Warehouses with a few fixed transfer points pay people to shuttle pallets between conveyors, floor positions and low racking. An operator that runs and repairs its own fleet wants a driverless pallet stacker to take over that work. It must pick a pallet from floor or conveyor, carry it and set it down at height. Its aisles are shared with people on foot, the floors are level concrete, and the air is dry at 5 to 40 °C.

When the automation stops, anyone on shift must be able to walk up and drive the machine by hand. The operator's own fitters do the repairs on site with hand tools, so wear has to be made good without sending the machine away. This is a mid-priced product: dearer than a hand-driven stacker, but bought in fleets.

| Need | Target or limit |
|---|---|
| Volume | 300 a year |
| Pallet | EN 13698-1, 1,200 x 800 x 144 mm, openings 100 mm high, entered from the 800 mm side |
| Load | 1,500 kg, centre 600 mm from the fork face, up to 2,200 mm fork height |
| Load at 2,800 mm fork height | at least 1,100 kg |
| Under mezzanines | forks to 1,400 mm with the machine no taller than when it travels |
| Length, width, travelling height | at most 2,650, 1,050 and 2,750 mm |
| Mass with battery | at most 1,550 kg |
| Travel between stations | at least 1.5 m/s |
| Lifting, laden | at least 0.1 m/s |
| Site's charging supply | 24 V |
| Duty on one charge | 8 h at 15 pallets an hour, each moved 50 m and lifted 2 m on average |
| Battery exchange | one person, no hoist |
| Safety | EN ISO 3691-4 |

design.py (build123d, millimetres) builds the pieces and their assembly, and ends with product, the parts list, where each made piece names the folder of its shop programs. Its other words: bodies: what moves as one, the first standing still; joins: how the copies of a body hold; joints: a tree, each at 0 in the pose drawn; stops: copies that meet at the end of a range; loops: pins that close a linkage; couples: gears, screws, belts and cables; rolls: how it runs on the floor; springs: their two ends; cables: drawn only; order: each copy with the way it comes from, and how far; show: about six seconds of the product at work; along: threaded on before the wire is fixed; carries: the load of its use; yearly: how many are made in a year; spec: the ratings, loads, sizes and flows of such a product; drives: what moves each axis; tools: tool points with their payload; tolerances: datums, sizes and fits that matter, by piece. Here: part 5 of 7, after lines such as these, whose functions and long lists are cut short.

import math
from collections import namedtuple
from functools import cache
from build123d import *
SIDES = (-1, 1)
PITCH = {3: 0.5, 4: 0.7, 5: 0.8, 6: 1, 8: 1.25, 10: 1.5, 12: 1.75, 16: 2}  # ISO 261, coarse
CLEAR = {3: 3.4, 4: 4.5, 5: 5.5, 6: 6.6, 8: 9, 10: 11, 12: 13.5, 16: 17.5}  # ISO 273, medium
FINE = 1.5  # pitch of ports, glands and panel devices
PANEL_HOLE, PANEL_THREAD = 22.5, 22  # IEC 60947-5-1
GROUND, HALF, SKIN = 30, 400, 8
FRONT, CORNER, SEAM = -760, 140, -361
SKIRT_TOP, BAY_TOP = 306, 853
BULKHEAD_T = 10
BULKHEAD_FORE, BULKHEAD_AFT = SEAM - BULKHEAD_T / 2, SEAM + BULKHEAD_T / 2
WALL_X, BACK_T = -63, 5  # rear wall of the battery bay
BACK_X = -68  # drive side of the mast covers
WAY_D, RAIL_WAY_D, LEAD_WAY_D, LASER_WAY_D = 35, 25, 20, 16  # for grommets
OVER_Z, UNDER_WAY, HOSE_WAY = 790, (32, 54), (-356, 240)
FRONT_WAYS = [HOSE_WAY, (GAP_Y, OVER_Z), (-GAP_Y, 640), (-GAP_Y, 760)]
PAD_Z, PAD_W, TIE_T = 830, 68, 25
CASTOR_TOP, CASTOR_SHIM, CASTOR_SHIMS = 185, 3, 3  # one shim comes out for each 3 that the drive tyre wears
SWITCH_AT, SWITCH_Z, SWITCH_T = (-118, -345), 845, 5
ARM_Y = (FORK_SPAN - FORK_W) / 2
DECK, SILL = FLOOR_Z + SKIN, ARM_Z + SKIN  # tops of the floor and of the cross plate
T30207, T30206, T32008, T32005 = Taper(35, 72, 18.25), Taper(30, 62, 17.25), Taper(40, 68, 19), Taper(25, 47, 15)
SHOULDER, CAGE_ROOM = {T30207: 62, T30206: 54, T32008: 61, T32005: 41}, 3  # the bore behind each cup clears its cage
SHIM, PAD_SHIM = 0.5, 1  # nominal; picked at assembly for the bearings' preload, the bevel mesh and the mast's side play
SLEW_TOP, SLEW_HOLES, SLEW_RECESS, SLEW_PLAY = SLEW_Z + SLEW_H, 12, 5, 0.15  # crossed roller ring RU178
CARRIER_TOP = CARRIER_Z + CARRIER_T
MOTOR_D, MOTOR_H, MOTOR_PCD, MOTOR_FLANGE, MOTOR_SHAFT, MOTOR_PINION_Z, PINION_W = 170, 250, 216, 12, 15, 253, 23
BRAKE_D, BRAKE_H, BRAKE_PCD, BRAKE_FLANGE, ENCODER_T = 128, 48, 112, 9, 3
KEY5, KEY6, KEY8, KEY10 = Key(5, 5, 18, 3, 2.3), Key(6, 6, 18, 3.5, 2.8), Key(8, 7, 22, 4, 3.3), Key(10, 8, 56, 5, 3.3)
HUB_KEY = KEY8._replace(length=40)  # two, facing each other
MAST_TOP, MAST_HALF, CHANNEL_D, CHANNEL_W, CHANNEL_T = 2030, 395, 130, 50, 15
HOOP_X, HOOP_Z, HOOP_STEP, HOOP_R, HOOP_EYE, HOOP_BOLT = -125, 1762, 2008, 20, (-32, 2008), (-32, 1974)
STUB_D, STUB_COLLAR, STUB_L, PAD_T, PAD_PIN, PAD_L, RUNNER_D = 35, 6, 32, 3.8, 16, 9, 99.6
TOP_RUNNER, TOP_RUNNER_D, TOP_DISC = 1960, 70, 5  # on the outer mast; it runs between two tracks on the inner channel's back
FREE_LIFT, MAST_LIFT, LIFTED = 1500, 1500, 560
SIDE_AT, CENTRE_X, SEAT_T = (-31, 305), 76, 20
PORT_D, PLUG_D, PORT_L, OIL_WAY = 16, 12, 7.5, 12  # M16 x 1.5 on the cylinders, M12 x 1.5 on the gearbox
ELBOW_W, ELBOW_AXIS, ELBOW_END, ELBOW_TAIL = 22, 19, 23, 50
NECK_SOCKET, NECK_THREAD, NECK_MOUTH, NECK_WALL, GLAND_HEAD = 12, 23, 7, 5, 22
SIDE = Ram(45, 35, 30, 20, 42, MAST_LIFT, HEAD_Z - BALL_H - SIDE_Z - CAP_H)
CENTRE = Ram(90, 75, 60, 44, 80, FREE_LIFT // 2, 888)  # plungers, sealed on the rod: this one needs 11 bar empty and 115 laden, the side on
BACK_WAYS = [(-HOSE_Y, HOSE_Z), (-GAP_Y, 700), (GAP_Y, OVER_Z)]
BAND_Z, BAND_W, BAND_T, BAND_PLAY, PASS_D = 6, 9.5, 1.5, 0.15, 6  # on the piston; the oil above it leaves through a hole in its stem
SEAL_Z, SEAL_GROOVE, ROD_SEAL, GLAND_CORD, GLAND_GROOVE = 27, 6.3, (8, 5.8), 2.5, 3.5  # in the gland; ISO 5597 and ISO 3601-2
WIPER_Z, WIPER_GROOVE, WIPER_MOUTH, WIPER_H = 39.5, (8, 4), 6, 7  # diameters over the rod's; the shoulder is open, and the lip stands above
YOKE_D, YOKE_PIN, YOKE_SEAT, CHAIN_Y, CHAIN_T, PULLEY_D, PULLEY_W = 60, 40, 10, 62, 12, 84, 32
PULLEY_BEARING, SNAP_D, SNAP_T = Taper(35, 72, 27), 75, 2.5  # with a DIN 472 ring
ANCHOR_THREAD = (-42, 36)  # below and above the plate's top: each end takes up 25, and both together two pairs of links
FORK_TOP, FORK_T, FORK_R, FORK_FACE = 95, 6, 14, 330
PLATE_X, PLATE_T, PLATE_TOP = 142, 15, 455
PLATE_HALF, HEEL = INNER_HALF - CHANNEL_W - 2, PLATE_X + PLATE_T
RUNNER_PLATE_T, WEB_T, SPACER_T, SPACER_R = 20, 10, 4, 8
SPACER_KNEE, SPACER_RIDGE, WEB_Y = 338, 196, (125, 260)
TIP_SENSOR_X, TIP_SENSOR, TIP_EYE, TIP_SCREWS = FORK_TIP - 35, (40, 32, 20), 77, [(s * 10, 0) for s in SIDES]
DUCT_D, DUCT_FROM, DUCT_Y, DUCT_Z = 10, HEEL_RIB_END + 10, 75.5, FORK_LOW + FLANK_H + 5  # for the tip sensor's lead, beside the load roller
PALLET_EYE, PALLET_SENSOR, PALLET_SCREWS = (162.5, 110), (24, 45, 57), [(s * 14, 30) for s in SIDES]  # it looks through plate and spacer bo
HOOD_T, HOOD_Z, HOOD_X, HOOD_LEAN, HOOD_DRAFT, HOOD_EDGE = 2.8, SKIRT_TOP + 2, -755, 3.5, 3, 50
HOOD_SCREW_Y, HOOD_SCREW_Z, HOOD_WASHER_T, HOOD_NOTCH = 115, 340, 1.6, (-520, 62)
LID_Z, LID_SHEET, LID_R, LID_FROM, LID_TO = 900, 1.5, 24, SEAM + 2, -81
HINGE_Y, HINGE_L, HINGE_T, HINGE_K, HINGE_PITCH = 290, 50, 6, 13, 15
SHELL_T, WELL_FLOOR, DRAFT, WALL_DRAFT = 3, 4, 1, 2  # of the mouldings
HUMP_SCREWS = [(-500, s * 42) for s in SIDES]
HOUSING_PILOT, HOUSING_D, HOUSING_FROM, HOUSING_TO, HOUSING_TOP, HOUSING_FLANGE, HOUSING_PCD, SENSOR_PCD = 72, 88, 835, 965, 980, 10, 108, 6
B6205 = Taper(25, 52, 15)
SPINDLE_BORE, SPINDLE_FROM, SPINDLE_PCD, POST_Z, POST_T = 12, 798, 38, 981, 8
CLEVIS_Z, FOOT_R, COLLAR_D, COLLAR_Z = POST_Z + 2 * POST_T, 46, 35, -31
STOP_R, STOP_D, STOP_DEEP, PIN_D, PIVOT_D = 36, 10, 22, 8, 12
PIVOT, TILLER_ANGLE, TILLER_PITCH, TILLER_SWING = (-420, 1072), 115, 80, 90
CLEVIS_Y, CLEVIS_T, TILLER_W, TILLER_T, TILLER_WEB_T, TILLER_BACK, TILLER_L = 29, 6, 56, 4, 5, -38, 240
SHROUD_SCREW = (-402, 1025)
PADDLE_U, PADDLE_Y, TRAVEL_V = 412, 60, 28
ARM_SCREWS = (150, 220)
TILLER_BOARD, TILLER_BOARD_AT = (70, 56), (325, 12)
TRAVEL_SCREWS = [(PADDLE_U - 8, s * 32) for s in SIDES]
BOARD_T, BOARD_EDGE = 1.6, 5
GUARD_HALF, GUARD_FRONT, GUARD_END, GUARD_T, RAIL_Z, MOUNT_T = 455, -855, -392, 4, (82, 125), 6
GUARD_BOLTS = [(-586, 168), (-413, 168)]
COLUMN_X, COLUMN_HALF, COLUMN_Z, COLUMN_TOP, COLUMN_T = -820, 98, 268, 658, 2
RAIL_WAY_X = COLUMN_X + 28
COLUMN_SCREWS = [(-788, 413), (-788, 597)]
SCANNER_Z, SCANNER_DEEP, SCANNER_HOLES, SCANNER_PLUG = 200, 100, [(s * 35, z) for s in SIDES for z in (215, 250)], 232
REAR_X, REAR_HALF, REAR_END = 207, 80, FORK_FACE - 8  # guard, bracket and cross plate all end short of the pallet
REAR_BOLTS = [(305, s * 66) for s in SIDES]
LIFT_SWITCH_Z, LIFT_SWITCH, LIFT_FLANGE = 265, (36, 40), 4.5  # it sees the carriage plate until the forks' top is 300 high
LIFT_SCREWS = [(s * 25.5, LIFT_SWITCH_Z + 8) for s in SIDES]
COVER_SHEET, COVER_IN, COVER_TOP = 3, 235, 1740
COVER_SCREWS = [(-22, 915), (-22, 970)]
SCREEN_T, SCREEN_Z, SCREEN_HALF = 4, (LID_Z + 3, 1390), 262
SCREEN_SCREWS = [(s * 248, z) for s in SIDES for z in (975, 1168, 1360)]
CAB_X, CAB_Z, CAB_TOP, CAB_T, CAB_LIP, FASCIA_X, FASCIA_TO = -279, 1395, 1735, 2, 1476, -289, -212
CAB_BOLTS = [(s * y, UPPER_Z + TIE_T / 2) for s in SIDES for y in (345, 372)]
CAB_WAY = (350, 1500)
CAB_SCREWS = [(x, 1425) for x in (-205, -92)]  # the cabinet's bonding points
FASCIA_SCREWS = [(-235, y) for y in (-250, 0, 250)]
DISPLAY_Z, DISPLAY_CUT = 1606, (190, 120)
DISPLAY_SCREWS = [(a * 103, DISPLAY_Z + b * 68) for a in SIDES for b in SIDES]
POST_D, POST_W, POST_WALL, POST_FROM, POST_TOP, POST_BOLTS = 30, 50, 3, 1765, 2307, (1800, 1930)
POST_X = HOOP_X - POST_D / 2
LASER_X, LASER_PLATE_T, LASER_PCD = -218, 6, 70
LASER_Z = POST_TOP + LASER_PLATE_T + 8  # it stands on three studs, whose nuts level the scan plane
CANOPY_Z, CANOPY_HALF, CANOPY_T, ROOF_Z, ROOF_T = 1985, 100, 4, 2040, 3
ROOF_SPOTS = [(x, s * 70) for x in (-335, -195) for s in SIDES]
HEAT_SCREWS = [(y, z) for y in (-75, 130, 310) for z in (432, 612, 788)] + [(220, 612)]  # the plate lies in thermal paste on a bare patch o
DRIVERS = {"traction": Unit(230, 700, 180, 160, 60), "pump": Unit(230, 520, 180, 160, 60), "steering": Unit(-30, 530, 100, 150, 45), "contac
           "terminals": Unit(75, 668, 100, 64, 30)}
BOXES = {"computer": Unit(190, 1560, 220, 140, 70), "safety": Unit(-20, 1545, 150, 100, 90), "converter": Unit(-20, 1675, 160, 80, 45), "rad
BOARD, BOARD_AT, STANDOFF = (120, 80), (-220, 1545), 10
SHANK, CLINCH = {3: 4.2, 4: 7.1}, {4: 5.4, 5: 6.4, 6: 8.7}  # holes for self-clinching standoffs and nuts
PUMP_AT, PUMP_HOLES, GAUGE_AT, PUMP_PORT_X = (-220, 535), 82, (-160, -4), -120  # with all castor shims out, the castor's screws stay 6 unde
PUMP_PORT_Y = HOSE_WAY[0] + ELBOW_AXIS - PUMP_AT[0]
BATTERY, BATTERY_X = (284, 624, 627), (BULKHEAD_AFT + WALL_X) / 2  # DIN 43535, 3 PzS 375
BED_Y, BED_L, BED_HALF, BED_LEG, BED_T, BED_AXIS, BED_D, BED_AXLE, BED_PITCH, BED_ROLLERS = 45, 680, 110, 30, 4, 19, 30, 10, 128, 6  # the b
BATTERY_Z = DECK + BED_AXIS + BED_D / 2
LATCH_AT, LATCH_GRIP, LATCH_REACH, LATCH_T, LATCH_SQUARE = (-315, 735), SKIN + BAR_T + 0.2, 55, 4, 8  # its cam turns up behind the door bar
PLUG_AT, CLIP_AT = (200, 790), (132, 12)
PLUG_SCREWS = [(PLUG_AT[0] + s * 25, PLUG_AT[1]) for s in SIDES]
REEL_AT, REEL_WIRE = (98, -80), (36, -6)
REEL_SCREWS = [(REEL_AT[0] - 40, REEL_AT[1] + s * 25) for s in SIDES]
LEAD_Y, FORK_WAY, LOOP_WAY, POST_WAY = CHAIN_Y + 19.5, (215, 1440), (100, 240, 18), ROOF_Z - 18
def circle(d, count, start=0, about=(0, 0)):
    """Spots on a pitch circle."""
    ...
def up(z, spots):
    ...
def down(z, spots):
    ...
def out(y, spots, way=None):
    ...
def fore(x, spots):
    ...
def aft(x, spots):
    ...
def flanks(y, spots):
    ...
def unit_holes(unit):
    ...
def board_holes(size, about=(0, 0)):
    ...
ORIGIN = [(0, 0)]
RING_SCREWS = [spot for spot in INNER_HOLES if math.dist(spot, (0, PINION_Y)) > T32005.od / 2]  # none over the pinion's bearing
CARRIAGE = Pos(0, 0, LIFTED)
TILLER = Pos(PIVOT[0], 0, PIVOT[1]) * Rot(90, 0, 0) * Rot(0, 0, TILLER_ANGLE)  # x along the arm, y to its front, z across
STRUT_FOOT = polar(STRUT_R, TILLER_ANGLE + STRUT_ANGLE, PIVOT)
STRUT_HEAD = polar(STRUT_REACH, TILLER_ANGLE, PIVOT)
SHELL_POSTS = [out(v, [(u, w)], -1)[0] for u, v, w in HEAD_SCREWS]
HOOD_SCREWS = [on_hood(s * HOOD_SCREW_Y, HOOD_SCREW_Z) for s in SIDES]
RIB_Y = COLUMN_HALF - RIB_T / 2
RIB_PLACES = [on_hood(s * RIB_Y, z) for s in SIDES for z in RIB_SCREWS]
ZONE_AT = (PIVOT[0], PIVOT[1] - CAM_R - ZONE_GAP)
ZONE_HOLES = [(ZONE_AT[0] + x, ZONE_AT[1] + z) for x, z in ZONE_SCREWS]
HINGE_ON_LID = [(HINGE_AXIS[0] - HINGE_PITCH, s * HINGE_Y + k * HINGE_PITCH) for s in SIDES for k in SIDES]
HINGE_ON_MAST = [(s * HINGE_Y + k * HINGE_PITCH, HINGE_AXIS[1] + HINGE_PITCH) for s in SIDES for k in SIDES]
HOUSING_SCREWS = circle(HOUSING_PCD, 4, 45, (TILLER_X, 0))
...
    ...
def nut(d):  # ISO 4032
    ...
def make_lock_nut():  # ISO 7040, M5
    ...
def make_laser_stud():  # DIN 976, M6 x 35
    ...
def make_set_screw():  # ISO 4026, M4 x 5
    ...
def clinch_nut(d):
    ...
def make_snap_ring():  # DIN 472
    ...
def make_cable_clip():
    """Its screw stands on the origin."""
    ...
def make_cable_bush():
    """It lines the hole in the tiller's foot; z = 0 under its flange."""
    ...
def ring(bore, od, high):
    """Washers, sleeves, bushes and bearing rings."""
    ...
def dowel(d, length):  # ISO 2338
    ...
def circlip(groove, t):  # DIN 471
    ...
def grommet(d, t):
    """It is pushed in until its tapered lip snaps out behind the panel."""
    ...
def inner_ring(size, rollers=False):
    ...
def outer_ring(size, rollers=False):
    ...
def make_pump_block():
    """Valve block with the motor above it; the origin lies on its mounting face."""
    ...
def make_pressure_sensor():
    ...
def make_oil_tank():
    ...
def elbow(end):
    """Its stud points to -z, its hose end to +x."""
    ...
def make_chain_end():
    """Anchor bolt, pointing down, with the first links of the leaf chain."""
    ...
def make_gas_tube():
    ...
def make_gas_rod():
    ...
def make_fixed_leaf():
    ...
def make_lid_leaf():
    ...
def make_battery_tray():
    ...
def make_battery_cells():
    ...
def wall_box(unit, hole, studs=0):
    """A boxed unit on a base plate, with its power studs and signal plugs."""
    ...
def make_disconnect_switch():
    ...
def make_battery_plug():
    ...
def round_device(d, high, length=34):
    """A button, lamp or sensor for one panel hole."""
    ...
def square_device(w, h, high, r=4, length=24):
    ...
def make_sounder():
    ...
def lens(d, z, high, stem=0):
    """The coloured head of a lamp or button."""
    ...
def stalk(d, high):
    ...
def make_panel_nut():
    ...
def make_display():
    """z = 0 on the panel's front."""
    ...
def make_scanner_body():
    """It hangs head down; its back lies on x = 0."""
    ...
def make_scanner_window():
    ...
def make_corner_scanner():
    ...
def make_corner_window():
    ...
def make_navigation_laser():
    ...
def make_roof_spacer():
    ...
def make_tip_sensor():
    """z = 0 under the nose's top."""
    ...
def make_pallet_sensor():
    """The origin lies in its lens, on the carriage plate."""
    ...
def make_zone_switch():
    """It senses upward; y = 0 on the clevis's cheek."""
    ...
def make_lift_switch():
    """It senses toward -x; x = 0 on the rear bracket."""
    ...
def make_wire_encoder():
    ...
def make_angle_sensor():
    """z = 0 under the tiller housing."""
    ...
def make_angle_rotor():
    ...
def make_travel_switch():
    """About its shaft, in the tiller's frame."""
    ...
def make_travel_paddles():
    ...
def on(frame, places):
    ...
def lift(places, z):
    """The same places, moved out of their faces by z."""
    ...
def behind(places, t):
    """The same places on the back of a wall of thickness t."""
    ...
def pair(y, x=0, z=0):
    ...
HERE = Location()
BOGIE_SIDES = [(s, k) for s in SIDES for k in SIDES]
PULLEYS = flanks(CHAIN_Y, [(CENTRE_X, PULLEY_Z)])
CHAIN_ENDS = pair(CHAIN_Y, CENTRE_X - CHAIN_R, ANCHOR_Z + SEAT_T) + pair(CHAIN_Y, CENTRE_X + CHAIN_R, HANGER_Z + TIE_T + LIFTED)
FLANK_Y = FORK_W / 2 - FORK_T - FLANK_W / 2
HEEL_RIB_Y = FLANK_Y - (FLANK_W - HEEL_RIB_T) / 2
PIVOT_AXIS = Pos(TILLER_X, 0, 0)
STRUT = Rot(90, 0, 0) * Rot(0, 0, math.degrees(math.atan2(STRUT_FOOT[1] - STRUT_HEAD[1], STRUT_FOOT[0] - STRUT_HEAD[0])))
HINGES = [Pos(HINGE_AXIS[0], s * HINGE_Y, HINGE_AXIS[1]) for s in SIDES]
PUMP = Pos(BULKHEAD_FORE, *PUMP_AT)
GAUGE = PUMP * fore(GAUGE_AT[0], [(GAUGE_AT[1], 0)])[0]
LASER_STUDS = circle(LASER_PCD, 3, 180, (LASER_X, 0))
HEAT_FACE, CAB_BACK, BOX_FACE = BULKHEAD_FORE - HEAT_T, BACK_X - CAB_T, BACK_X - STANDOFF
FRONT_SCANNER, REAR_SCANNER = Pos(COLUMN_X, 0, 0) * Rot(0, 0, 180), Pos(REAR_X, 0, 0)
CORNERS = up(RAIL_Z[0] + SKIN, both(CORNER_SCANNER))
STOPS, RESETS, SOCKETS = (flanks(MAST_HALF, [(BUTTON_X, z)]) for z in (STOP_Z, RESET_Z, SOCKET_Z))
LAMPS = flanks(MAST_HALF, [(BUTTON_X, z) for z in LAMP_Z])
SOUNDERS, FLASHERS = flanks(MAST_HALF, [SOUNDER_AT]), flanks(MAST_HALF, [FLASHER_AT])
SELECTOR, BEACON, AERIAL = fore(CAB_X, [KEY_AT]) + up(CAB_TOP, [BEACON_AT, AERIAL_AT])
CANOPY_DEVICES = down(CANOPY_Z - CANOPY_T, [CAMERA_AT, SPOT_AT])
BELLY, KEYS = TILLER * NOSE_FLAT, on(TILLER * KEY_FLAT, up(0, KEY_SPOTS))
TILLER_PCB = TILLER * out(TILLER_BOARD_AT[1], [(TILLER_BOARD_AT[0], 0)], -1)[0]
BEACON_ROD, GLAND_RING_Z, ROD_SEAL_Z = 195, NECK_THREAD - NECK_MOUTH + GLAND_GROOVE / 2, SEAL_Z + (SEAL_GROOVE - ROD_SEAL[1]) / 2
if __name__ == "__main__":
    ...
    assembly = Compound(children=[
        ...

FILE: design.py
        *[at * inner_ring(PULLEY_BEARING) for at in lift(PULLEYS, -PULLEY_BEARING.width / 2)],  # Pulley inner ring
        *[at * outer_ring(PULLEY_BEARING) for at in lift(PULLEYS, -PULLEY_BEARING.width / 2)],  # Pulley outer ring
        *[at * make_chain_pulley() for at in PULLEYS],  # Chain pulley
        *[at * make_snap_ring() for at in lift(PULLEYS, PULLEY_BEARING.width / 2)],  # Pulley snap ring
        *[at * circlip(33, 1.5) for at in lift(PULLEYS, PULLEY_BEARING.width / 2)],  # Pulley circlip
        *[at * make_chain_end() for at in CHAIN_ENDS],  # Chain end
        *[at * nut(12) for at in CHAIN_ENDS + behind(CHAIN_ENDS[:2], SEAT_T) + behind(CHAIN_ENDS[2:], TIE_T)],  # Anchor nut

        CARRIAGE * make_carriage_plate(),  # Carriage plate-1
        *[CARRIAGE * at * make_runner_plate() for at in pair(PLATE_HALF - RUNNER_PLATE_T / 2)],  # Runner plate
        *[CARRIAGE * at * make_chain_hanger() for at in pair(CHAIN_Y)],  # Chain hanger
        *[CARRIAGE * at * make_fork() for at in pair(ARM_Y)],  # Fork
        *[CARRIAGE * Pos(0, s * ARM_Y + k * FLANK_Y, 0) * make_fork_flank() for s, k in BOGIE_SIDES],  # Fork flank
        *[CARRIAGE * Pos(0, s * ARM_Y + k * HEEL_RIB_Y, 0) * make_heel_rib() for s, k in BOGIE_SIDES],  # Heel rib
        *[CARRIAGE * at * make_fork_duct() for at in pair(ARM_Y - DUCT_Y)],  # Fork duct
        *[CARRIAGE * at * make_nose_wall() for at in pair(ARM_Y)],  # Nose wall
        *[CARRIAGE * at * make_nose_top() for at in pair(ARM_Y)],  # Nose top
        *[CARRIAGE * at * make_nose_skid() for at in pair(ARM_Y)],  # Nose skid
        *[CARRIAGE * Pos(0, s * y, 0) * make_spacer_web() for s in SIDES for y in WEB_Y],  # Spacer web
        CARRIAGE * make_spacer_cover(),  # Spacer cover-1
        *[CARRIAGE * at * make_tip_sensor() for at in pair(ARM_Y, TIP_SENSOR_X, FORK_TOP - FORK_T)],  # Tip sensor
        *[at * sunk_screw(5, 16) for at in up(FORK_TOP + LIFTED, [(TIP_SENSOR_X + x, s * ARM_Y + y) for s in SIDES for x, y in TIP_SCREWS])],  # Tip screw
        *[CARRIAGE * Pos(PLATE_X, *spot) * make_pallet_sensor() for spot in PALLET_EYES],  # Pallet sensor
        *[at * cap_screw(4, 35) for at in on(CARRIAGE, fore(PLATE_X - PALLET_SENSOR[0], PALLET_HOLES))],  # Pallet sensor screw

        PUMP * make_pump_block(),  # Power unit-1
        PUMP * make_oil_tank(),  # Oil tank-1
        PUMP * Location(Plane((PUMP_PORT_X, PUMP_PORT_Y, 0), (0, 0, -1), (0, -1, 0))) * elbow(ELBOW_END),  # Pump elbow-1
        GAUGE * make_pressure_sensor(),  # Pressure sensor-1
        *[at * sunk_screw(10, 25) for at in aft(BULKHEAD_AFT, [(PUMP_AT[0] + s * PUMP_HOLES / 2, PUMP_AT[1]) for s in SIDES])],  # Pump screw
        HERE * make_heat_plate(),  # Heat plate-1
        *[at * cap_screw(8, 16) for at in fore(HEAT_FACE, HEAT_SCREWS)],  # Heat plate screw
        fore(HEAT_FACE, [DRIVERS["traction"][:2]])[0] * wall_box(DRIVERS["traction"], CLEAR[5], 5),  # Traction controller-1
        fore(HEAT_FACE, [DRIVERS["pump"][:2]])[0] * wall_box(DRIVERS["pump"], CLEAR[5], 4),  # Pump controller-1
        fore(HEAT_FACE, [DRIVERS["steering"][:2]])[0] * wall_box(DRIVERS["steering"], CLEAR[5], 5),  # Steering controller-1
        fore(HEAT_FACE, [DRIVERS["contactor"][:2]])[0] * wall_box(DRIVERS["contactor"], CLEAR[5], 2),  # Main contactor-1
        fore(HEAT_FACE, [DRIVERS["fuse"][:2]])[0] * wall_box(DRIVERS["fuse"], CLEAR[5], 2),  # Fuse block-1
        fore(HEAT_FACE, [DRIVERS["terminals"][:2]])[0] * wall_box(DRIVERS["terminals"], CLEAR[5]),  # Terminal box-1
        *[at * cap_screw(5, 10) for unit in DRIVERS.values() for at in fore(HEAT_FACE - 4, unit_holes(unit))],  # Controller screw
        *[at * grommet(WAY_D, BULKHEAD_T) for at in aft(BULKHEAD_AFT, FRONT_WAYS)],  # Bulkhead grommet
        *[at * grommet(WAY_D, BACK_T) for at in fore(WALL_X, BACK_WAYS)],  # Wall grommet
        aft(BULKHEAD_AFT, [UNDER_WAY])[0] * grommet(RAIL_WAY_D, BULKHEAD_T),  # Floor grommet-1
        fore(FRONT, [(0, SCANNER_PLUG)])[0] * grommet(WAY_D, SKIN),  # Skirt grommet-1
        Pos(RAIL_WAY_X, 0, RAIL_Z[1] + SKIN) * grommet(RAIL_WAY_D, SKIN),  # Rail grommet-1
        *[at * grommet(WAY_D, CAB_T + COVER_SHEET) for at in fore(CAB_BACK, [(s * CAB_WAY[0], CAB_WAY[1]) for s in SIDES])],  # Cabinet grommet
        *[at * grommet(LEAD_WAY_D, CAB_T) for at in fore(CAB_BACK, [(s * FORK_WAY[0], FORK_WAY[1]) for s in SIDES])],  # Lead grommet
        Pos(POST_X, 0, CAB_TOP) * grommet(WAY_D, CAB_T),  # Top grommet-1
        fore(HOOP_X - POST_D, [(0, POST_WAY)])[0] * grommet(LEAD_WAY_D, POST_WALL),  # Post grommet-1
        Pos(POST_X, 0, POST_TOP + LASER_PLATE_T) * grommet(LASER_WAY_D, LASER_PLATE_T),  # Laser grommet-1
        Pos(BATTERY_X, 0, BATTERY_Z) * make_battery_tray(),  # Battery tray-1
        Pos(BATTERY_X, 0, BATTERY_Z) * make_battery_cells(),  # Battery cells-1
        aft(BULKHEAD_AFT, [PLUG_AT])[0] * Rot(0, 0, 90) * make_battery_plug(),  # Battery plug-1
        *[at * cap_screw(6, 40) for at in aft(BULKHEAD_AFT + 34, PLUG_SCREWS)],  # Plug screw
        Pos(*SWITCH_AT, SWITCH_Z + SWITCH_T) * make_disconnect_switch(),  # Disconnect switch-1
        *[at * cap_screw(5, 10) for at in up(SWITCH_Z + SWITCH_T + 4, circle(62, 2, 0, SWITCH_AT))],  # Switch screw
        Pos(*REEL_AT, SILL) * make_wire_encoder(),  # Height encoder-1
        *[at * cap_screw(5, 12) for at in up(SILL + 4, REEL_SCREWS)],  # Encoder screw
        Pos(*CLIP_AT, SILL) * make_cable_clip(),  # Cable clip-1
        Pos(*CLIP_AT, SILL + 2) * cap_screw(5, 10),  # Clip screw-1

        PIVOT_AXIS * make_tiller_housing(),  # Tiller housing-1
        *[at * cap_screw(8, 25) for at in up(BAY_TOP + HOUSING_FLANGE, HOUSING_SCREWS)],  # Housing screw
        *[PIVOT_AXIS * Pos(0, 0, z) * outer_ring(B6205) for z in (HOUSING_FROM, HOUSING_TO - B6205.width)],  # Spindle outer ring
        *[PIVOT_AXIS * Pos(0, 0, z) * inner_ring(B6205) for z in (HOUSING_FROM, HOUSING_TO - B6205.width)],  # Spindle inner ring
        PIVOT_AXIS * make_tiller_spindle(),  # Tiller spindle-1
        PIVOT_AXIS * Pos(0, 0, HOUSING_FROM - 1.2) * circlip(23.9, 1.2),  # Spindle circlip-1
        PIVOT_AXIS * Pos(STOP_R, 0, HOUSING_TOP - STOP_DEEP) * dowel(STOP_D, 30),  # Swing stop-1
        PIVOT_AXIS * Pos(0, 0, HOUSING_FROM) * make_angle_sensor(),  # Angle sensor-1
        PIVOT_AXIS * Pos(0, 0, HOUSING_FROM) * make_angle_rotor(),  # Angle rotor-1
        PIVOT_AXIS * fore(-COLLAR_D / 2, [(0, HOUSING_FROM + COLLAR_Z)])[0] * make_set_screw(),  # Rotor screw-1
        *[at * cap_screw(4, 35) for at in on(PIVOT_AXIS, down(HOUSING_FROM - 26, circle(SENSOR_PCD, 2, 90)))],  # Sensor screw
        PIVOT_AXIS * make_tiller_foot(),  # Tiller foot-1
        PIVOT_AXIS * make_clevis_plate(),  # Clevis plate-1
        *[at * make_tiller_cheek() for at in pair(CLEVIS_Y + CLEVIS_T / 2)],  # Tiller cheek
        *[at * cap_screw(6, 30) for at in on(PIVOT_AXIS, up(CLEVIS_Z, circle(SPINDLE_PCD, 4, 45)))],  # Clevis screw
        PIVOT_AXIS * Pos(0, 0, CLEVIS_Z) * make_cable_bush(),  # Cable bush-1
        Pos(ZONE_AT[0], CLEVIS_Y, ZONE_AT[1]) * make_zone_switch(),  # Zone switch-1
        *[at * cap_screw(3, 12) for at in out(CLEVIS_Y + CLEVIS_T, ZONE_HOLES)],  # Zone switch screw
        *[at * dowel(PIVOT_D, 70) for at in out(-35, [PIVOT], 1)],  # Pivot pin
        *[at * dowel(PIN_D, 70) for at in out(-35, [STRUT_FOOT], 1)],  # Strut pin
        *[at * dowel(PIN_D, 60) for at in out(-30, [STRUT_HEAD], 1)],  # Arm pin
        *[at * ring(PIN_D + 0.2, 12, 20) for at in flanks(3.5, [STRUT_FOOT]) + flanks(3.5, [STRUT_HEAD])],  # Strut spacer
        Pos(STRUT_HEAD[0], 0, STRUT_HEAD[1]) * STRUT * make_gas_tube(),  # Gas spring tube-1
        Pos(STRUT_FOOT[0], 0, STRUT_FOOT[1]) * STRUT * make_gas_rod(),  # Gas spring rod-1
        *[TILLER * Pos(0, 0, z) * make_tiller_flank() for z in (TILLER_W / 2 - TILLER_T, -TILLER_W / 2)],  # Tiller flank
        TILLER * make_tiller_web(),  # Tiller web-1
        TILLER * make_handle(),  # Handle-1
        TILLER * make_pivot_boss(),  # Pivot boss-1
        *[TILLER * Pos(0, 0, z) * ring(PIVOT_D + 0.06, 14, 15) for z in (0.2 - CLEVIS_Y, CLEVIS_Y - 15.2)],  # Pivot bush
        HERE * make_near_shroud(),  # Near shroud-1
        HERE * make_far_shroud(),  # Far shroud-1
        *[at * cap_screw(5, 10) for at in flanks(CLEVIS_Y + CLEVIS_T + WELL_FLOOR, [SHROUD_SCREW])],  # Shroud screw
        TILLER * make_front_shell(),  # Front shell-1
        TILLER * make_back_shell(),  # Back shell-1
        *[at * cap_screw(5, 10) for at in on(TILLER, out(TILLER_BACK - WELL_FLOOR, [(u, 0) for u in ARM_SCREWS]))],  # Head screw
        *[at * tapping_screw(3.5, 16) for at in on(TILLER, lift(SHELL_POSTS, WELL_FLOOR))],  # Shell screw
        TILLER_PCB * make_tiller_board(),  # Tiller board-1
        *[at * tapping_screw(2.9, 9.5) for at in on(TILLER_PCB, up(BOARD_T, board_holes(TILLER_BOARD))) + on(TILLER, out(TRAVEL_V - 2.5, TRAVEL_SCREWS, -1))],  # Board screw
        TILLER * Pos(PADDLE_U, 0, 0) * make_travel_switch(),  # Travel switch-1
        TILLER * Pos(PADDLE_U, 0, 0) * make_travel_paddles(),  # Travel paddles-1
        BELLY * square_device(84, 78, 32, 26, 17),  # Belly button-1
        *[at * round_device(29, 6, 24) for at in KEYS[:2]],  # Lift key
        KEYS[2] * round_device(29, 6, 24),  # Horn key-1
        *[at * make_panel_nut() for at in behind([BELLY, *KEYS], SHELL_T)],  # Tiller nut

        HERE * make_hood(),  # Hood-1
        *[at * ring(6.4, 18, HOOD_WASHER_T) for at in HOOD_SCREWS],  # Hood washer
        *[at * button_screw(6, 16) for at in lift(HOOD_SCREWS, HOOD_WASHER_T)],  # Hood screw
        HERE * make_top_cover(),  # Top cover-1
        *[at * cap_screw(5, 16) for at in up(BAY_TOP + WELL_FLOOR, HUMP_SCREWS)],  # Top cover screw
        HERE * make_battery_lid(),  # Battery lid-1
        *[at * Rot(0, 90, 0) * Rot(180, 0, 0) * make_fixed_leaf() for at in HINGES],  # Fixed leaf
        *[at * make_lid_leaf() for at in HINGES],  # Lid leaf
        *[at * sunk_screw(5, 12) for at in fore(BACK_X - HINGE_T, HINGE_ON_MAST)],  # Hinge screw
        *[at * sunk_screw(5, 16) for at in up(LID_Z + HINGE_T, HINGE_ON_LID)],  # Leaf screw
        *[at * make_lock_nut() for at in down(LID_Z - LID_SHEET, HINGE_ON_LID)],  # Leaf nut

        HERE * make_lower_rail(),  # Lower rail-1
        HERE * make_upper_rail(),  # Upper rail-1
        *[at * make_guard_mount() for at in pair(HALF + MOUNT_T / 2)],  # Guard mount
        HERE * make_guard_nose(),  # Guard nose-1
        HERE * make_sensor_column(),  # Sensor column-1
        *[at * ring(8.4, 24, 2) for at in flanks(HALF + MOUNT_T, GUARD_BOLTS)],  # Guard washer
        *[at * cap_screw(8, 16) for at in flanks(HALF + MOUNT_T + 2, GUARD_BOLTS)],  # Guard bolt
        *[at * make_column_rib() for at in pair(RIB_Y)],  # Column rib
        *[at * ring(6.4, 18, HOOD_WASHER_T) for at in behind(RIB_PLACES, HOOD_T)],  # Rib washer
        *[at * button_screw(6, 16) for at in behind(RIB_PLACES, HOOD_T + HOOD_WASHER_T)],  # Rib screw
        HERE * make_column_cover(),  # Column cover-1
        *[at * button_screw(6, 10) for at in flanks(COLUMN_HALF + COLUMN_T, COLUMN_SCREWS)],  # Column screw
        *[at * make_scanner_body() for at in (FRONT_SCANNER, REAR_SCANNER)],  # Scanner
        *[at * make_scanner_window() for at in (FRONT_SCANNER, REAR_SCANNER)],  # Scanner window
        *[at * cap_screw(5, 12) for frame in (FRONT_SCANNER, REAR_SCANNER) for at in on(frame, fore(-GUARD_T, SCANNER_HOLES))],  # Scanner screw
        *[at * make_corner_scanner() for at in CORNERS],  # Corner scanner
        *[at * make_corner_window() for at in CORNERS],  # Corner window
        *[at * cap_screw(4, 16) for at in down(RAIL_Z[0], CORNER_SCREWS)],  # Corner screw
        HERE * make_rear_bracket(),  # Rear bracket-1
        *[at * make_rear_guard() for at in pair(REAR_HALF + MOUNT_T / 2)],  # Rear guard
        *[at * cap_screw(8, 12) for at in up(SILL + GUARD_T, REAR_BOLTS)],  # Rear bolt
        Pos(REAR_X - GUARD_T, 0, LIFT_SWITCH_Z) * make_lift_switch(),  # Lift switch-1
        *[at * cap_screw(4, 8) for at in fore(REAR_X - GUARD_T - LIFT_FLANGE, LIFT_SCREWS)],  # Lift switch screw

        HERE * make_near_mast_cover(),  # Near mast cover-1
        HERE * make_far_mast_cover(),  # Far mast cover-1
        *[at * button_screw(6, 12) for at in flanks(MAST_HALF, COVER_SCREWS)],  # Mast cover screw
        *[at * round_device(44, 6, 48) for at in STOPS],  # Stop button
        *[at * lens(40, 6, 16, 8) for at in STOPS],  # Stop mushroom
        *[at * round_device(29, 10) for at in RESETS],  # Reset button
        *[at * round_device(28, 8) for at in LAMPS],  # Status lamp
        *[at * square_device(46, 26, 6) for at in SOCKETS],  # Service socket
        *[at * make_panel_nut() for at in behind(STOPS + RESETS + LAMPS + SOCKETS, COVER_SHEET)],  # Button nut
        HERE * make_mast_screen(),  # Mast screen-1
        *[at * clinch_nut(5) for at in aft(BACK_X + COVER_SHEET, sorted(SCREEN_SCREWS + HINGE_ON_MAST))],  # Mast cover nut
        *[at * ring(5.3, 15, 1.2) for at in fore(BACK_X - SCREEN_T, SCREEN_SCREWS)],  # Screen washer
        *[at * button_screw(5, 12) for at in fore(BACK_X - SCREEN_T - 1.2, SCREEN_SCREWS)],  # Screen screw
        HERE * make_cabinet_shell(),  # Cabinet shell-1
        *[at * make_cabinet_side() for at in pair(MAST_HALF - CAB_T / 2)],  # Cabinet side
        *[at * clinch_nut(5) for at in behind(flanks(MAST_HALF, CAB_SCREWS), CAB_T)],  # Bonding nut
        *[at * button_screw(5, 10) for at in flanks(MAST_HALF, CAB_SCREWS)],  # Bonding screw
        *[at * cap_screw(8, 20) for at in fore(CAB_BACK, CAB_BOLTS)],  # Cabinet bolt

        fore(BOX_FACE, [BOXES["computer"][:2]])[0] * wall_box(BOXES["computer"], CLEAR[4]),  # Vehicle computer-1
        fore(BOX_FACE, [BOXES["safety"][:2]])[0] * wall_box(BOXES["safety"], CLEAR[4]),  # Safety controller-1
        fore(BOX_FACE, [BOXES["converter"][:2]])[0] * wall_box(BOXES["converter"], CLEAR[4]),  # Converter-1
        fore(BOX_FACE, [BOXES["radio"][:2]])[0] * wall_box(BOXES["radio"], CLEAR[4]),  # Radio-1
        *[at * ring(4, SHANK[4], STANDOFF) for at in fore(BACK_X, BOX_SPOTS)],  # Box standoff
        *[at * cap_screw(4, 10) for at in fore(BOX_FACE - 4, BOX_SPOTS)],  # Box screw
        *[at * ring(3, SHANK[3], STANDOFF) for at in fore(BACK_X, board_holes(BOARD, BOARD_AT))],  # Standoff
        fore(BOX_FACE, [BOARD_AT])[0] * make_interface_board(),  # Interface board-1
        *[at * cap_screw(3, 8) for at in fore(BOX_FACE - BOARD_T, board_holes(BOARD, BOARD_AT))],  # Standoff screw
        *[at * make_sounder() for at in SOUNDERS],  # Sounder
        *[at * round_device(96, 12, 24) for at in FLASHERS],  # Flasher
        *[at * lens(82, 12, 22) for at in FLASHERS],  # Flasher lens
        SELECTOR * square_device(48, 48, 20, length=34),  # Code selector-1
        BEACON * stalk(12, BEACON_ROD),  # Beacon-1
        BEACON * lens(46, BEACON_ROD, 46),  # Beacon lens-1
        AERIAL * stalk(9, 42),  # Aerial-1
        *[at * make_panel_nut() for at in behind(SOUNDERS + FLASHERS + [SELECTOR, BEACON, AERIAL], CAB_T)],  # Cabinet nut
        *[at * clinch_nut(4) for at in down(CAB_TOP - CAB_T, FASCIA_SCREWS)],  # Fascia nut
        HERE * make_fascia(),  # Fascia-1
        *[at * button_screw(4, 8) for at in up(CAB_TOP + CAB_T, FASCIA_SCREWS)],  # Fascia screw
        fore(FASCIA_X, [(0, DISPLAY_Z)])[0] * make_display(),  # Display-1
        *[at * cap_screw(4, 8) for at in aft(FASCIA_X + CAB_T, DISPLAY_SCREWS)],  # Display screw
        Pos(POST_X, 0, 0) * make_laser_post(),  # Laser post-1
        HERE * make_laser_plate(),  # Laser plate-1
        HERE * make_canopy_bracket(),  # Canopy bracket-1
        *[at * cap_screw(8, 12) for at in fore(HOOP_X - POST_WALL, [(0, z) for z in POST_BOLTS])],  # Post bolt
        Pos(LASER_X, 0, LASER_Z) * make_navigation_laser(),  # Navigation laser-1
        *[at * make_laser_stud() for at in up(LASER_Z + 11, LASER_STUDS)],  # Laser stud
        *[at * nut(6) for at in up(POST_TOP + LASER_PLATE_T, LASER_STUDS) + down(POST_TOP, LASER_STUDS)],  # Laser nut
        CANOPY_DEVICES[0] * square_device(62, 50, 24, 8),  # Obstacle sensor-1
        CANOPY_DEVICES[1] * round_device(44, 96, 24),  # Floor spot-1
        *[at * make_panel_nut() for at in behind(CANOPY_DEVICES, CANOPY_T)],  # Canopy nut
        *[at * clinch_nut(6) for at in down(CANOPY_Z - CANOPY_T, ROOF_SPOTS)],  # Roof nut
        *[at * make_roof_spacer() for at in up(CANOPY_Z, ROOF_SPOTS)],  # Roof spacer
        HERE * make_canopy_roof(),  # Canopy roof-1
        *[at * button_screw(6, 12) for at in up(ROOF_Z + ROOF_T, ROOF_SPOTS)],  # Roof screw
    ])


# ---- Parts list

S235, S355, DC01, C45, GEAR_STEEL = "mild steel S235", "structural steel S355", "steel DC01", "steel C45", "case-hardening steel 16MnCr5"
GREY, DARK, BLACK, YELLOW = "#7c7b78 paint", "#4c4c4b paint", "#232323 paint", "#f2bc00 paint"
BRIGHT, ZINC, PLASTIC = "ground steel", "zinc steel", "#262626 plastic"
PIECES, COUNT = {}, {}


def made(material, finish, counts):
    for name, count in counts.items():
        PIECES[name], COUNT[name] = {"folder": name.lower().replace(" ", "_"), "material": material, "finish": finish}, count


def standard(table):
    for name, (count, size) in table.items():
        PIECES[name], COUNT[name] = {"bought": size}, count


def bought(name, count, sold_as, material, finish, grams, threads=()):
    PIECES[name], COUNT[name] = {"bought": sold_as, "material": material, "finish": finish, "grams": grams, **({"threads": list(threads)} if threads else {})}, count


def thread(d, places, depth, male=False, pitch=None):
    return [{"male": male, "d": d, "pitch": pitch or PITCH[d], "from": list(at.position), "to": list((at * Pos(0, 0, -depth)).position)} for at in places]


def every(*names):
    """All copies of those pieces; a name with a number stands for itself."""
    return [copy for name in names for copy in ([f"{name}-{k + 1}" for k in range(COUNT[name])] if name in COUNT else [name])]


def some(name, *numbers):
    return [f"{name}-{k}" for k in numbers]


made(S235, GREY, {"Floor": 1, "Cross plate": 1, "Bulkhead": 1, "Back wall": 1, "Side panel": 1, "Door frame": 1, "Battery door": 1, "Skirt": 1, "Battery stop": 2, "Bed rail": 2, "Castor shelf": 1, "Tiller plate": 1, "Hood lug": 2, "Switch plate": 1,
                  "Mast hoop": 1, "Lower rail": 1, "Upper rail": 1, "Guard mount": 2, "Rear bracket": 1, "Rear guard": 2, "Canopy bracket": 1, "Column rib": 2})
made(S235, ZINC, {"Castor shim": CASTOR_SHIMS, "Mast shim": 2, "Chain keeper": 1})
made(S355, GREY, {"Support arm": 2, "Arm cheek": 4, "Bogie stop": 4, "Drive bracket": 2, "Outer channel": 2, "Foot tie": 1, "Upper tie": 1, "Mast pad": 2, "Middle tie": 1, "Cover lug": 2, "Door bar": 1, "Door post": 1, "Door sill": 1})
made(S355, "#666664 paint", {"Inner channel": 2, "Lower tie": 1, "Inner tie": 1, "Head tie": 1, "Cylinder seat": 1, "Anchor plate": 1, "Roller stub": 6, "Carriage stop": 2, "Carriage plate": 1, "Runner plate": 2, "Chain hanger": 2,
                             "Fork": 2, "Fork flank": 4, "Heel rib": 4, "Nose wall": 2, "Nose top": 2, "Nose skid": 2, "Spacer web": 4, "Spacer cover": 1})
made(S235, "#666664 paint", {"Fork duct": 2})
made("wear steel 450 HB", "#666664 paint", {"Mast track": 4})
made(S355, DARK, {"Bogie plate": 4, "Drive carrier": 1, "Gearbox lid": 1, "Gearbox cover": 1})
made(S355, BLACK, {"Side foot": 2, "Side barrel": 2, "Side neck": 2, "Centre foot": 1, "Centre barrel": 1, "Centre neck": 1, "Tiller foot": 1, "Clevis plate": 1, "Tiller cheek": 2, "Pivot boss": 1})
made(S355, "chrome", {"Side piston": 2, "Side ram": 2, "Side cap": 2, "Centre piston": 1, "Centre ram": 1, "Centre cap": 1})
made(S235, BLACK, {"Tiller flank": 2, "Tiller web": 1, "Handle": 1, "Laser post": 1, "Laser plate": 1})
made(S235, GREY, {"Sensor column": 1, "Guard nose": 1})
made(DC01, GREY, {"Near mast cover": 1, "Far mast cover": 1, "Cabinet shell": 1, "Cabinet side": 2, "Column cover": 1})
made(DC01, DARK, {"Canopy roof": 1})
made(DC01, YELLOW, {"Battery lid": 1, "Fascia": 1})
made(C45, ZINC, {"Bogie pin": 2, "Roller axle": 4, "Chain pulley": 2, "Tiller spindle": 1, "Top stub": 2, "Stub plug": 2})
made("alloy steel 42CrMo4", BRIGHT, {"Wheel shaft": 1, "Yoke": 1, "Ring gear": 1})
made("alloy steel 42CrMo4", ZINC, {"Wheel hub": 1})
made(GEAR_STEEL, BRIGHT, {"Motor pinion": 1, "Spur wheel": 1, "Steering pinion": 1})
made("cast iron", DARK, {"Gearbox case": 1})
made("cast iron", "cast iron", {"Side gland": 2, "Centre gland": 1})
made("aluminium 6061-T6", "aluminium", {"Tiller housing": 1, "Heat plate": 1})
made("acetal (POM)", "white plastic", {"Thrust pad": 8})
made("ABS", "#f2bc00 plastic", {"Hood": 1})
made("ABS", "#3b3a39 plastic", {"Top cover": 1, "Near shroud": 1, "Far shroud": 1, "Front shell": 1, "Back shell": 1})
made("PC", "clear", {"Mast screen": 1})
made("FR4", "green plastic", {"Tiller board": 1, "Interface board": 1})
for size, ram in (("Side", SIDE), ("Centre", CENTRE)):
    PIECES[f"{size} neck"]["threads"] = thread(ram.thread, up(NECK_THREAD - NECK_MOUTH, ORIGIN), NECK_THREAD, pitch=FINE)
    PIECES[f"{size} gland"]["threads"] = thread(ram.thread, up(NECK_THREAD - NECK_MOUTH, ORIGIN), NECK_THREAD - NECK_MOUTH, True, FINE)

standard({
    "Castor screw": (4, "ISO4762 M10x30"), "Cover screw": (8, "ISO4762 M6x20"), "Hub screw": (1, "ISO4762 M10x20"), "Wheel bolt": (5, "ISO4762 M10x25"), "Lid screw": (6, "ISO4762 M8x25"),
    "Ring screw": (len(RING_SCREWS), "ISO4762 M8x60"), "Slewing screw": (SLEW_HOLES, "ISO4762 M8x35"), "Carrier bolt": (6, "ISO4762 M10x40"), "Motor screw": (4, "ISO4762 M8x30"), "Brake screw": (3, "ISO4762 M6x70"),
    "Steering screw": (4, "ISO4762 M6x25"), "Mast bolt": (4, "ISO4762 M16x50"), "Limit screw": (2, "ISO7380 M10x20"), "Foot screw": (3, "ISO10642 M10x30"), "Ram screw": (2, "ISO4762 M8x16"),
    "Yoke screw": (1, "ISO4762 M12x100"), "Anchor nut": (8, "ISO4032 M12"), "Tip screw": (4, "ISO10642 M5x16"), "Pump screw": (2, "ISO10642 M10x25"), "Heat plate screw": (len(HEAT_SCREWS), "ISO4762 M8x16"),
    "Controller screw": (24, "ISO4762 M5x10"), "Plug screw": (2, "ISO4762 M6x40"), "Switch screw": (2, "ISO4762 M5x10"), "Encoder screw": (2, "ISO4762 M5x12"), "Housing screw": (4, "ISO4762 M8x25"),
    "Sensor screw": (2, "ISO4762 M4x35"), "Clevis screw": (4, "ISO4762 M6x30"), "Shroud screw": (2, "ISO4762 M5x10"), "Head screw": (2, "ISO4762 M5x10"), "Shell screw": (5, "TAPPING 3.5x16"),
    "Board screw": (6, "TAPPING 2.9x9.5"), "Hood screw": (2, "ISO7380 M6x16"), "Top cover screw": (2, "ISO4762 M5x16"), "Hinge screw": (4, "ISO10642 M5x12"), "Leaf screw": (4, "ISO10642 M5x16"),
    "Leaf nut": (4, "ISO7040 M5"), "Guard bolt": (4, "ISO4762 M8x16"), "Column screw": (4, "ISO7380 M6x10"), "Scanner screw": (8, "ISO4762 M5x12"), "Corner screw": (4, "ISO4762 M4x16"),
    "Rear bolt": (2, "ISO4762 M8x12"), "Mast cover screw": (4, "ISO7380 M6x12"), "Screen screw": (6, "ISO7380 M5x12"), "Cabinet bolt": (4, "ISO4762 M8x20"), "Box screw": (16, "ISO4762 M4x10"), "Box standoff": (16, "STANDOFF M4x10"),
    "Standoff": (4, "STANDOFF M3x10"), "Standoff screw": (4, "ISO4762 M3x8"), "Fascia screw": (3, "ISO7380 M4x8"), "Fascia nut": (3, "CLINCH M4"), "Display screw": (4, "ISO4762 M4x8"), "Post bolt": (2, "ISO4762 M8x12"),
    "Laser stud": (3, "ROD M6x35"), "Laser nut": (6, "ISO4032 M6"), "Roof screw": (4, "ISO7380 M6x12"), "Lid dowel": (2, "ISO2338 8x24"), "Swing stop": (1, "ISO2338 10x30"),
    "Pivot pin": (1, "ISO2338 12x70"), "Strut pin": (1, "ISO2338 8x70"), "Arm pin": (1, "ISO2338 8x60"), "Door screw": (4, "ISO10642 M5x12"), "Frame screw": (4, "ISO10642 M5x12"), "Stop screw": (4, "ISO4762 M8x70"),
    "Cover seal": (1, "ORING 145x2"), "Clip screw": (1, "ISO4762 M5x10"), "Rotor screw": (1, "ISO4026 M4x5"), "Roof nut": (4, "CLINCH M6"),
    "Battery lock screw": (1, "ISO4762 M10x30"), "Bed screw": (6, "ISO4762 M6x10"), "Steering encoder screw": (2, "ISO4762 M6x20"), "Pad dowel": (2, "ISO2338 12x50"),
    "Carriage stop screw": (4, "ISO4762 M10x50"), "Top stub screw": (2, "ISO10642 M12x40"), "Side gland seal": (2, "ORING 39x2.5"), "Centre gland seal": (1, "ORING 77x2.5"),
    "Pallet sensor screw": (4, "ISO4762 M4x35"), "Zone switch screw": (2, "ISO4762 M3x12"), "Rib screw": (4, "ISO7380 M6x16"), "Latch screw": (1, "ISO4762 M6x8"), "Door switch screw": (2, "ISO4762 M3x16"), "Lift switch screw": (2, "ISO4762 M4x8"),
    "Mast cover nut": (10, "CLINCH M5"), "Bonding nut": (4, "CLINCH M5"), "Bonding screw": (4, "ISO7380 M5x10")})  # screws in the drive unit, mast, cylinders and tiller, and the glands, go in with medium threadlocker

RACE, NECK = "bearing steel 100Cr6", thread(PANEL_THREAD, [HERE], 16, True, FINE)
PORT, PLUG = (thread(d, [HERE], PORT_L, True, FINE) for d in (PORT_D, PLUG_D))
for name, size, number, grams in (("Inner wheel", T30207, 30207, 320), ("Outer wheel", T30206, 30206, 230), ("Lower pinion", T32008, 32008, 270), ("Upper pinion", T32005, 32005, 110)):
    for part, share in (("cup", 0.35), ("cone", 0.65)):
        bought(f"{name} {part}", 1, f"ISO 355 tapered roller bearing {number} ({size.bore} x {size.od} x {size.width})", RACE, BRIGHT, round(grams * share))
    bought(f"{name} shim", 1, f"adjusting shim for a {size.od} bore, {SHIM} thick", "spring steel", BRIGHT, round((size.od ** 2 - SHOULDER[size] ** 2) / 325, 1))
for name, count, key, grams in (("Crown", 1, KEY10, 34), ("Hub", 2, HUB_KEY, 17), ("Spur", 1, KEY8, 9), ("Motor", 1, KEY5, 3), ("Brake", 1, KEY6, 5), ("Steering", 1, KEY6, 5)):
    bought(f"{name} key", count, f"parallel key DIN 6885 A {key.w} x {key.h} x {key.length}", C45, BRIGHT, grams)
for name, count, size, grams in (("Motor", 1, "15 x 1", 0.6), ("Steering", 1, "20 x 1.2", 1.3), ("Bogie", 4, "20 x 1.2", 1.3), ("Spindle", 1, "25 x 1.2", 2), ("Pulley", 2, "35 x 1.5", 4)):
    bought(f"{name} circlip", count, f"shaft circlip DIN 471 {size}", "spring steel", "blackened steel", grams)
    PIECES[f"{name} circlip"]["flexible"] = True
bought("Pulley snap ring", 2, "bore circlip DIN 472 72 x 2.5", "spring steel", "blackened steel", 22)
PIECES["Pulley snap ring"]["flexible"] = True
for name, count, ram in (("Side", 2, SIDE), ("Centre", 1, CENTRE)):
    bought(f"{name} rod seal", count, f"hydraulic rod seal {ram.rod} x {ram.rod + ROD_SEAL[0]} x {ROD_SEAL[1]}, u-cup, 400 bar", "rubber NBR", "blue rubber", round(ram.rod / 11))
    bought(f"{name} guide band", count, f"guide band {BAND_W} x {BAND_T}, filled PTFE, cut from the roll for a {ram.bore} bore", "PTFE", "#6b5138 plastic", round(ram.bore / 10))
    PIECES[f"{name} guide band"]["flexible"] = True
    bought(f"{name} wiper", count, f"rod wiper {ram.rod} x {ram.rod + WIPER_GROOVE[0]} x {WIPER_GROOVE[1]}, {WIPER_H} over the lip", "rubber NBR", "black rubber", round(ram.rod / 15))
for name, count, sold_as, parts in (
        ("Roller", 4, "polyurethane load roller 82 x 80, bore 20, two ball bearings 6204, 800 kg", {"sleeve": (RACE, BRIGHT, 200), "core": (S235, BRIGHT, 1200), "tyre": ("polyurethane", "#8a5a2b plastic", 210)}),
        ("Bed", BED_ROLLERS, "steel conveyor roller 30 x 216, axle 10, two ball bearings, 120 kg", {"axle": (S235, ZINC, 160), "roller": (S235, ZINC, 350)}),
        ("Castor", 1, "sprung swivel castor 140 x 54, polyurethane, 600 kg, preloaded to 1900 N, 126 N/mm",
         {"plate": (S235, ZINC, 2700), "fork": (S235, ZINC, 2300), "rocker": (S235, ZINC, 1000), "core": ("cast iron", DARK, 3200), "tyre": ("polyurethane", "#8a5a2b plastic", 360)}),
        ("Drive", 1, "polyurethane drive wheel 230 x 77, five holes, 1200 kg", {"rim": ("cast iron", DARK, 4400), "tyre": ("polyurethane", "#8a5a2b plastic", 1250)}),
        ("Slewing", 1, "sealed bolted crossed roller bearing 115 x 240 x 28, twelve holes in each ring, static 135 kN", {"inner ring": (RACE, BRIGHT, 2830), "outer ring": (RACE, BRIGHT, 3970)}),
        ("Pulley", 2, "double-row ball bearing 3207 2RS, 35 x 72 x 27", {"inner ring": (RACE, BRIGHT, 170), "outer ring": (RACE, BRIGHT, 270)}),
        ("Spindle", 2, "ball bearing 6205 2RS, 25 x 52 x 15", {"inner ring": (RACE, BRIGHT, 50), "outer ring": (RACE, BRIGHT, 80)}),
        ("Gas spring", 1, "gas spring 6/15 with 8 mm eyes, stroke 40, length 145, 350 N", {"tube": (S235, BLACK, 45), "rod": (C45, "chrome", 23)}),
        ("Brake", 1, "spring-applied brake 23 N m with steel flange, 24 V 30 W, bore 20", {"body": (S235, ZINC, 2340), "flange": (C45, ZINC, 720), "disc": (S235, "blackened steel", 255)}),
        ("Travel", 1, "butterfly travel switch with return spring and Hall sensor, 5 V", {"switch": ("PA6-GF30", PLASTIC, 40), "paddles": ("PA6-GF30", "#2f7f92 plastic", 130)}),
        ("Angle", 1, "hollow-shaft twin potentiometer, bore 25, 5 V", {"sensor": ("PA6-GF30", PLASTIC, 90), "rotor": ("brass", "brass", 125, thread(4, fore(-COLLAR_D / 2, [(0, COLLAR_Z)]), 5))}),
        ("Latch", 1, "quarter-turn latch with wing handle and spring detent, for a 22 mm hole", {"housing": ("zinc", BLACK, 45, thread(PANEL_THREAD, [HERE], 18, True, FINE)), "handle": ("zinc", BLACK, 80, thread(6, down(0.3 - LATCH_GRIP - LATCH_T, ORIGIN), 9))}),
        ("Battery", 1, "lead-acid traction battery 24 V 375 Ah, 3 PzS in a steel tray with pulling handle", {"tray": (S235, DARK, 40000), "cells": ("PP", "#3c4043 plastic", 248000)})):
    for part, sheet in parts.items():
        bought(f"{name} {part}", count, sold_as, *sheet)
bought("Castor spring", 2, PIECES["Castor fork"]["bought"], "spring steel", "blackened steel", 150)
MOTOR, STEERING, BEVELS = "induction motor 24 V 2.8 kW, 9.5 N m, 2850 rpm", "planetary gear motor 24 V 0.3 kW, 40:1, 34 N m, with encoder", "lapped spiral bevel reducer set 7:35, module 4, case-hardened"
POWER_UNIT, MAST_ROLLER, HINGE = "hydraulic power unit 24 V 3 kW, 4 ml pump, 160 bar relief, check and lowering valves, 8 l tank", "sealed mast roller bearing 35 x {} x 26, full of cylindrical rollers, static 49 kN", "torque hinge 50 x 50, 2.5 N m, for M5"
SCANNER, SIDE_SCANNER, STOP, FLASHER, BEACON_LAMP = "safety laser scanner 24 V 8 W, 270 deg", "small laser scanner 24 V 4 W", "mushroom emergency stop switch for a 22 mm hole, latching, 2 NC", "LED indicator 24 V 3 W, 96 mm", "LED beacon on a stalk 24 V 2 W"
ALUMINIUM = "aluminium 6061-T6"
bought("Traction stator", 1, MOTOR, ALUMINIUM, "aluminium", 15500, thread(6, up(CARRIER_TOP + MOTOR_H, circle(BRAKE_PCD, 3)), 16))
bought("Traction rotor", 1, MOTOR, C45, BRIGHT, 8500)
bought("Motor encoder", 1, "two-channel safety encoder 5 V, 64 pulses, on a flange", ALUMINIUM, "aluminium", 250)
bought("Steering motor", 1, STEERING, ALUMINIUM, BLACK, 5200)
bought("Steering shaft", 1, STEERING, C45, BRIGHT, 600)
READER_UNIT = "absolute multiturn safety encoder 24 V, two channels, with a pinion of 17 teeth, module 3"
bought("Steering encoder", 1, READER_UNIT, ALUMINIUM, "aluminium", 450)
bought("Encoder pinion", 1, READER_UNIT, C45, BRIGHT, 420)
bought("Bevel pinion", 1, BEVELS, GEAR_STEEL, BRIGHT, 1050)
bought("Crown wheel", 1, BEVELS, GEAR_STEEL, BRIGHT, 2450)
bought("Shaft seal", 1, "radial shaft seal 35 x 55 x 8", "rubber NBR", "black rubber", 15)
bought("Top seal", 1, "radial shaft seal 85 x 100 x 9", "rubber NBR", "black rubber", 22)
bought("Pad shim", 8, "adjusting shim 17 x 40 x 1", "spring steel", BRIGHT, 8)
bought("Guard washer", 4, "wide washer 8.4 x 24 x 2", S235, ZINC, 6)
bought("Screen washer", 6, "wide washer 5.3 x 15 x 1.2", S235, ZINC, 1.5)
bought("Cable clip", 1, "nylon screw-down cable clip for 5 mm", "PA6", PLASTIC, 1)
bought("Cable bush", 1, "nylon flanged cable bush 12 x 14 x 16", "PA6", PLASTIC, 1)
bought("Hub washer", 1, "heavy washer 10.5 x 40 x 4", S235, ZINC, 37)
bought("Bogie bush", 4, "wrapped bush 20 x 23 x 8, PTFE lined", "phosphor bronze", "bronze", 6)
bought("Pivot bush", 2, "wrapped bush 12 x 14 x 15, PTFE lined", "phosphor bronze", "bronze", 5)
bought("Strut spacer", 4, "nylon spacer sleeve 8.2 x 12 x 20", "PA6", "white plastic", 1)
for name, count, d, grams in (("Runner", 6, RUNNER_D, 1330), ("Top runner", 2, TOP_RUNNER_D, 570)):
    bought(f"{name} inner ring", count, MAST_ROLLER.format(d), RACE, BRIGHT, round(0.35 * grams))
    bought(name, count, MAST_ROLLER.format(d), RACE, BRIGHT, round(0.65 * grams))
bought("Ball washer", 2, "spherical washer DIN 6319 C 17", GEAR_STEEL, "blackened steel", 13)
bought("Ball seat", 2, "conical seat DIN 6319 D 19", GEAR_STEEL, "blackened steel", 19)
bought("Ram washer", 2, "heavy washer 8.4 x 34 x 3", S235, ZINC, 20)
bought("Keeper spacer", 1, "steel spacer sleeve 13 x 19 x 35", S235, ZINC, 41)
bought("Chain end", 4, "leaf chain LH0844, 44.5 kN, with M12 anchor bolt", "alloy steel 42CrMo4", "blackened steel", 190, thread(12, up(ANCHOR_THREAD[1], ORIGIN), ANCHOR_THREAD[1] - ANCHOR_THREAD[0], True))
bought("Power unit", 1, POWER_UNIT, ALUMINIUM, "#3a3a3c paint", 15000, thread(10, aft(0, [(s * PUMP_HOLES / 2, 0) for s in SIDES]), 22) + thread(PLUG_D, fore(GAUGE_AT[0], [(GAUGE_AT[1], 0)]), 14, pitch=FINE)
       + thread(PORT_D, out(PUMP_PORT_Y, [(PUMP_PORT_X, 0)]), 12, pitch=FINE))
bought("Pressure sensor", 1, "pressure sensor 250 bar, two channels, 24 V, M12 x 1.5", "stainless steel 304", BRIGHT, 80, thread(PLUG_D, [HERE], 10, True, FINE))
bought("Oil tank", 1, POWER_UNIT, "HDPE", "white plastic", 8000)
bought("Elbow", 4, "hydraulic hose elbow M16 x 1.5 taper, with burst valve", S235, ZINC, 110, PORT)
bought("Long elbow", 1, "hydraulic swivel elbow M16 x 1.5 with a 50 long tail and burst valve", S235, ZINC, 160, PORT)
bought("Pump elbow", 1, "hydraulic hose elbow M16 x 1.5 taper", S235, ZINC, 100, PORT)
bought("Foot plug", 1, "screw plug DIN 906 M16 x 1.5", S235, ZINC, 14, PORT)
bought("Oil plug", 1, "breather plug M12 x 1.5 with a sintered filter", S235, ZINC, 8, PLUG)
bought("Drain plug", 1, "screw plug DIN 906 M12 x 1.5", S235, ZINC, 8, PLUG)
bought("Bleed plug", 2, "screw plug DIN 906 M16 x 1.5", S235, ZINC, 14, PORT)
bought("Fixed leaf", 2, HINGE, "zinc", BLACK, 75)
bought("Lid leaf", 2, HINGE, "zinc", BLACK, 55)
for name, grams in (("Frame", 75), ("Door", 55)):
    bought(f"{name} leaf", 2, "butt hinge 50 x 50, 180 deg, 1 kN, for M5", "zinc", BLACK, grams)
bought("Latch cam", 1, "flat steel cam 55 x 19 x 4 with a square of 8", S235, ZINC, 34)
for name, count in (("Hood", 2), ("Rib", 4)):
    bought(f"{name} washer", count, "wide washer 6.4 x 18 x 1.6", S235, ZINC, 2.8)
for name, count, d, panel, grams in (("Bulkhead", 4, WAY_D, BULKHEAD_T, 8), ("Wall", 3, WAY_D, BACK_T, 6), ("Floor", 1, RAIL_WAY_D, BULKHEAD_T, 5), ("Skirt", 1, WAY_D, SKIN, 7), ("Rail", 1, RAIL_WAY_D, SKIN, 4.5), ("Cabinet", 2, WAY_D, CAB_T + COVER_SHEET, 6),
                                     ("Lead", 2, LEAD_WAY_D, CAB_T, 2.5), ("Top", 1, WAY_D, CAB_T, 4.5), ("Post", 1, LEAD_WAY_D, POST_WALL, 3), ("Laser", 1, LASER_WAY_D, LASER_PLATE_T, 2.5)):
    bought(f"{name} grommet", count, f"rubber grommet {d} x {d - 6}, {panel} mm panel", "rubber NBR", "black rubber", grams)
bought("Roof spacer", 4, "hexagon standoff M6 x 55, male and female", S235, "blackened steel", 35, thread(6, [HERE], 8, True) + thread(6, up(ROOF_Z - CANOPY_Z, ORIGIN), 12))
for name, count in (("Tiller", 4), ("Button", 10), ("Cabinet", 7), ("Canopy", 2), ("Latch", 1)):
    bought(f"{name} nut", count, "panel ring nut M22 x 1.5", "PA6", PLASTIC, 2, thread(PANEL_THREAD, up(5, ORIGIN), 5, pitch=FINE))
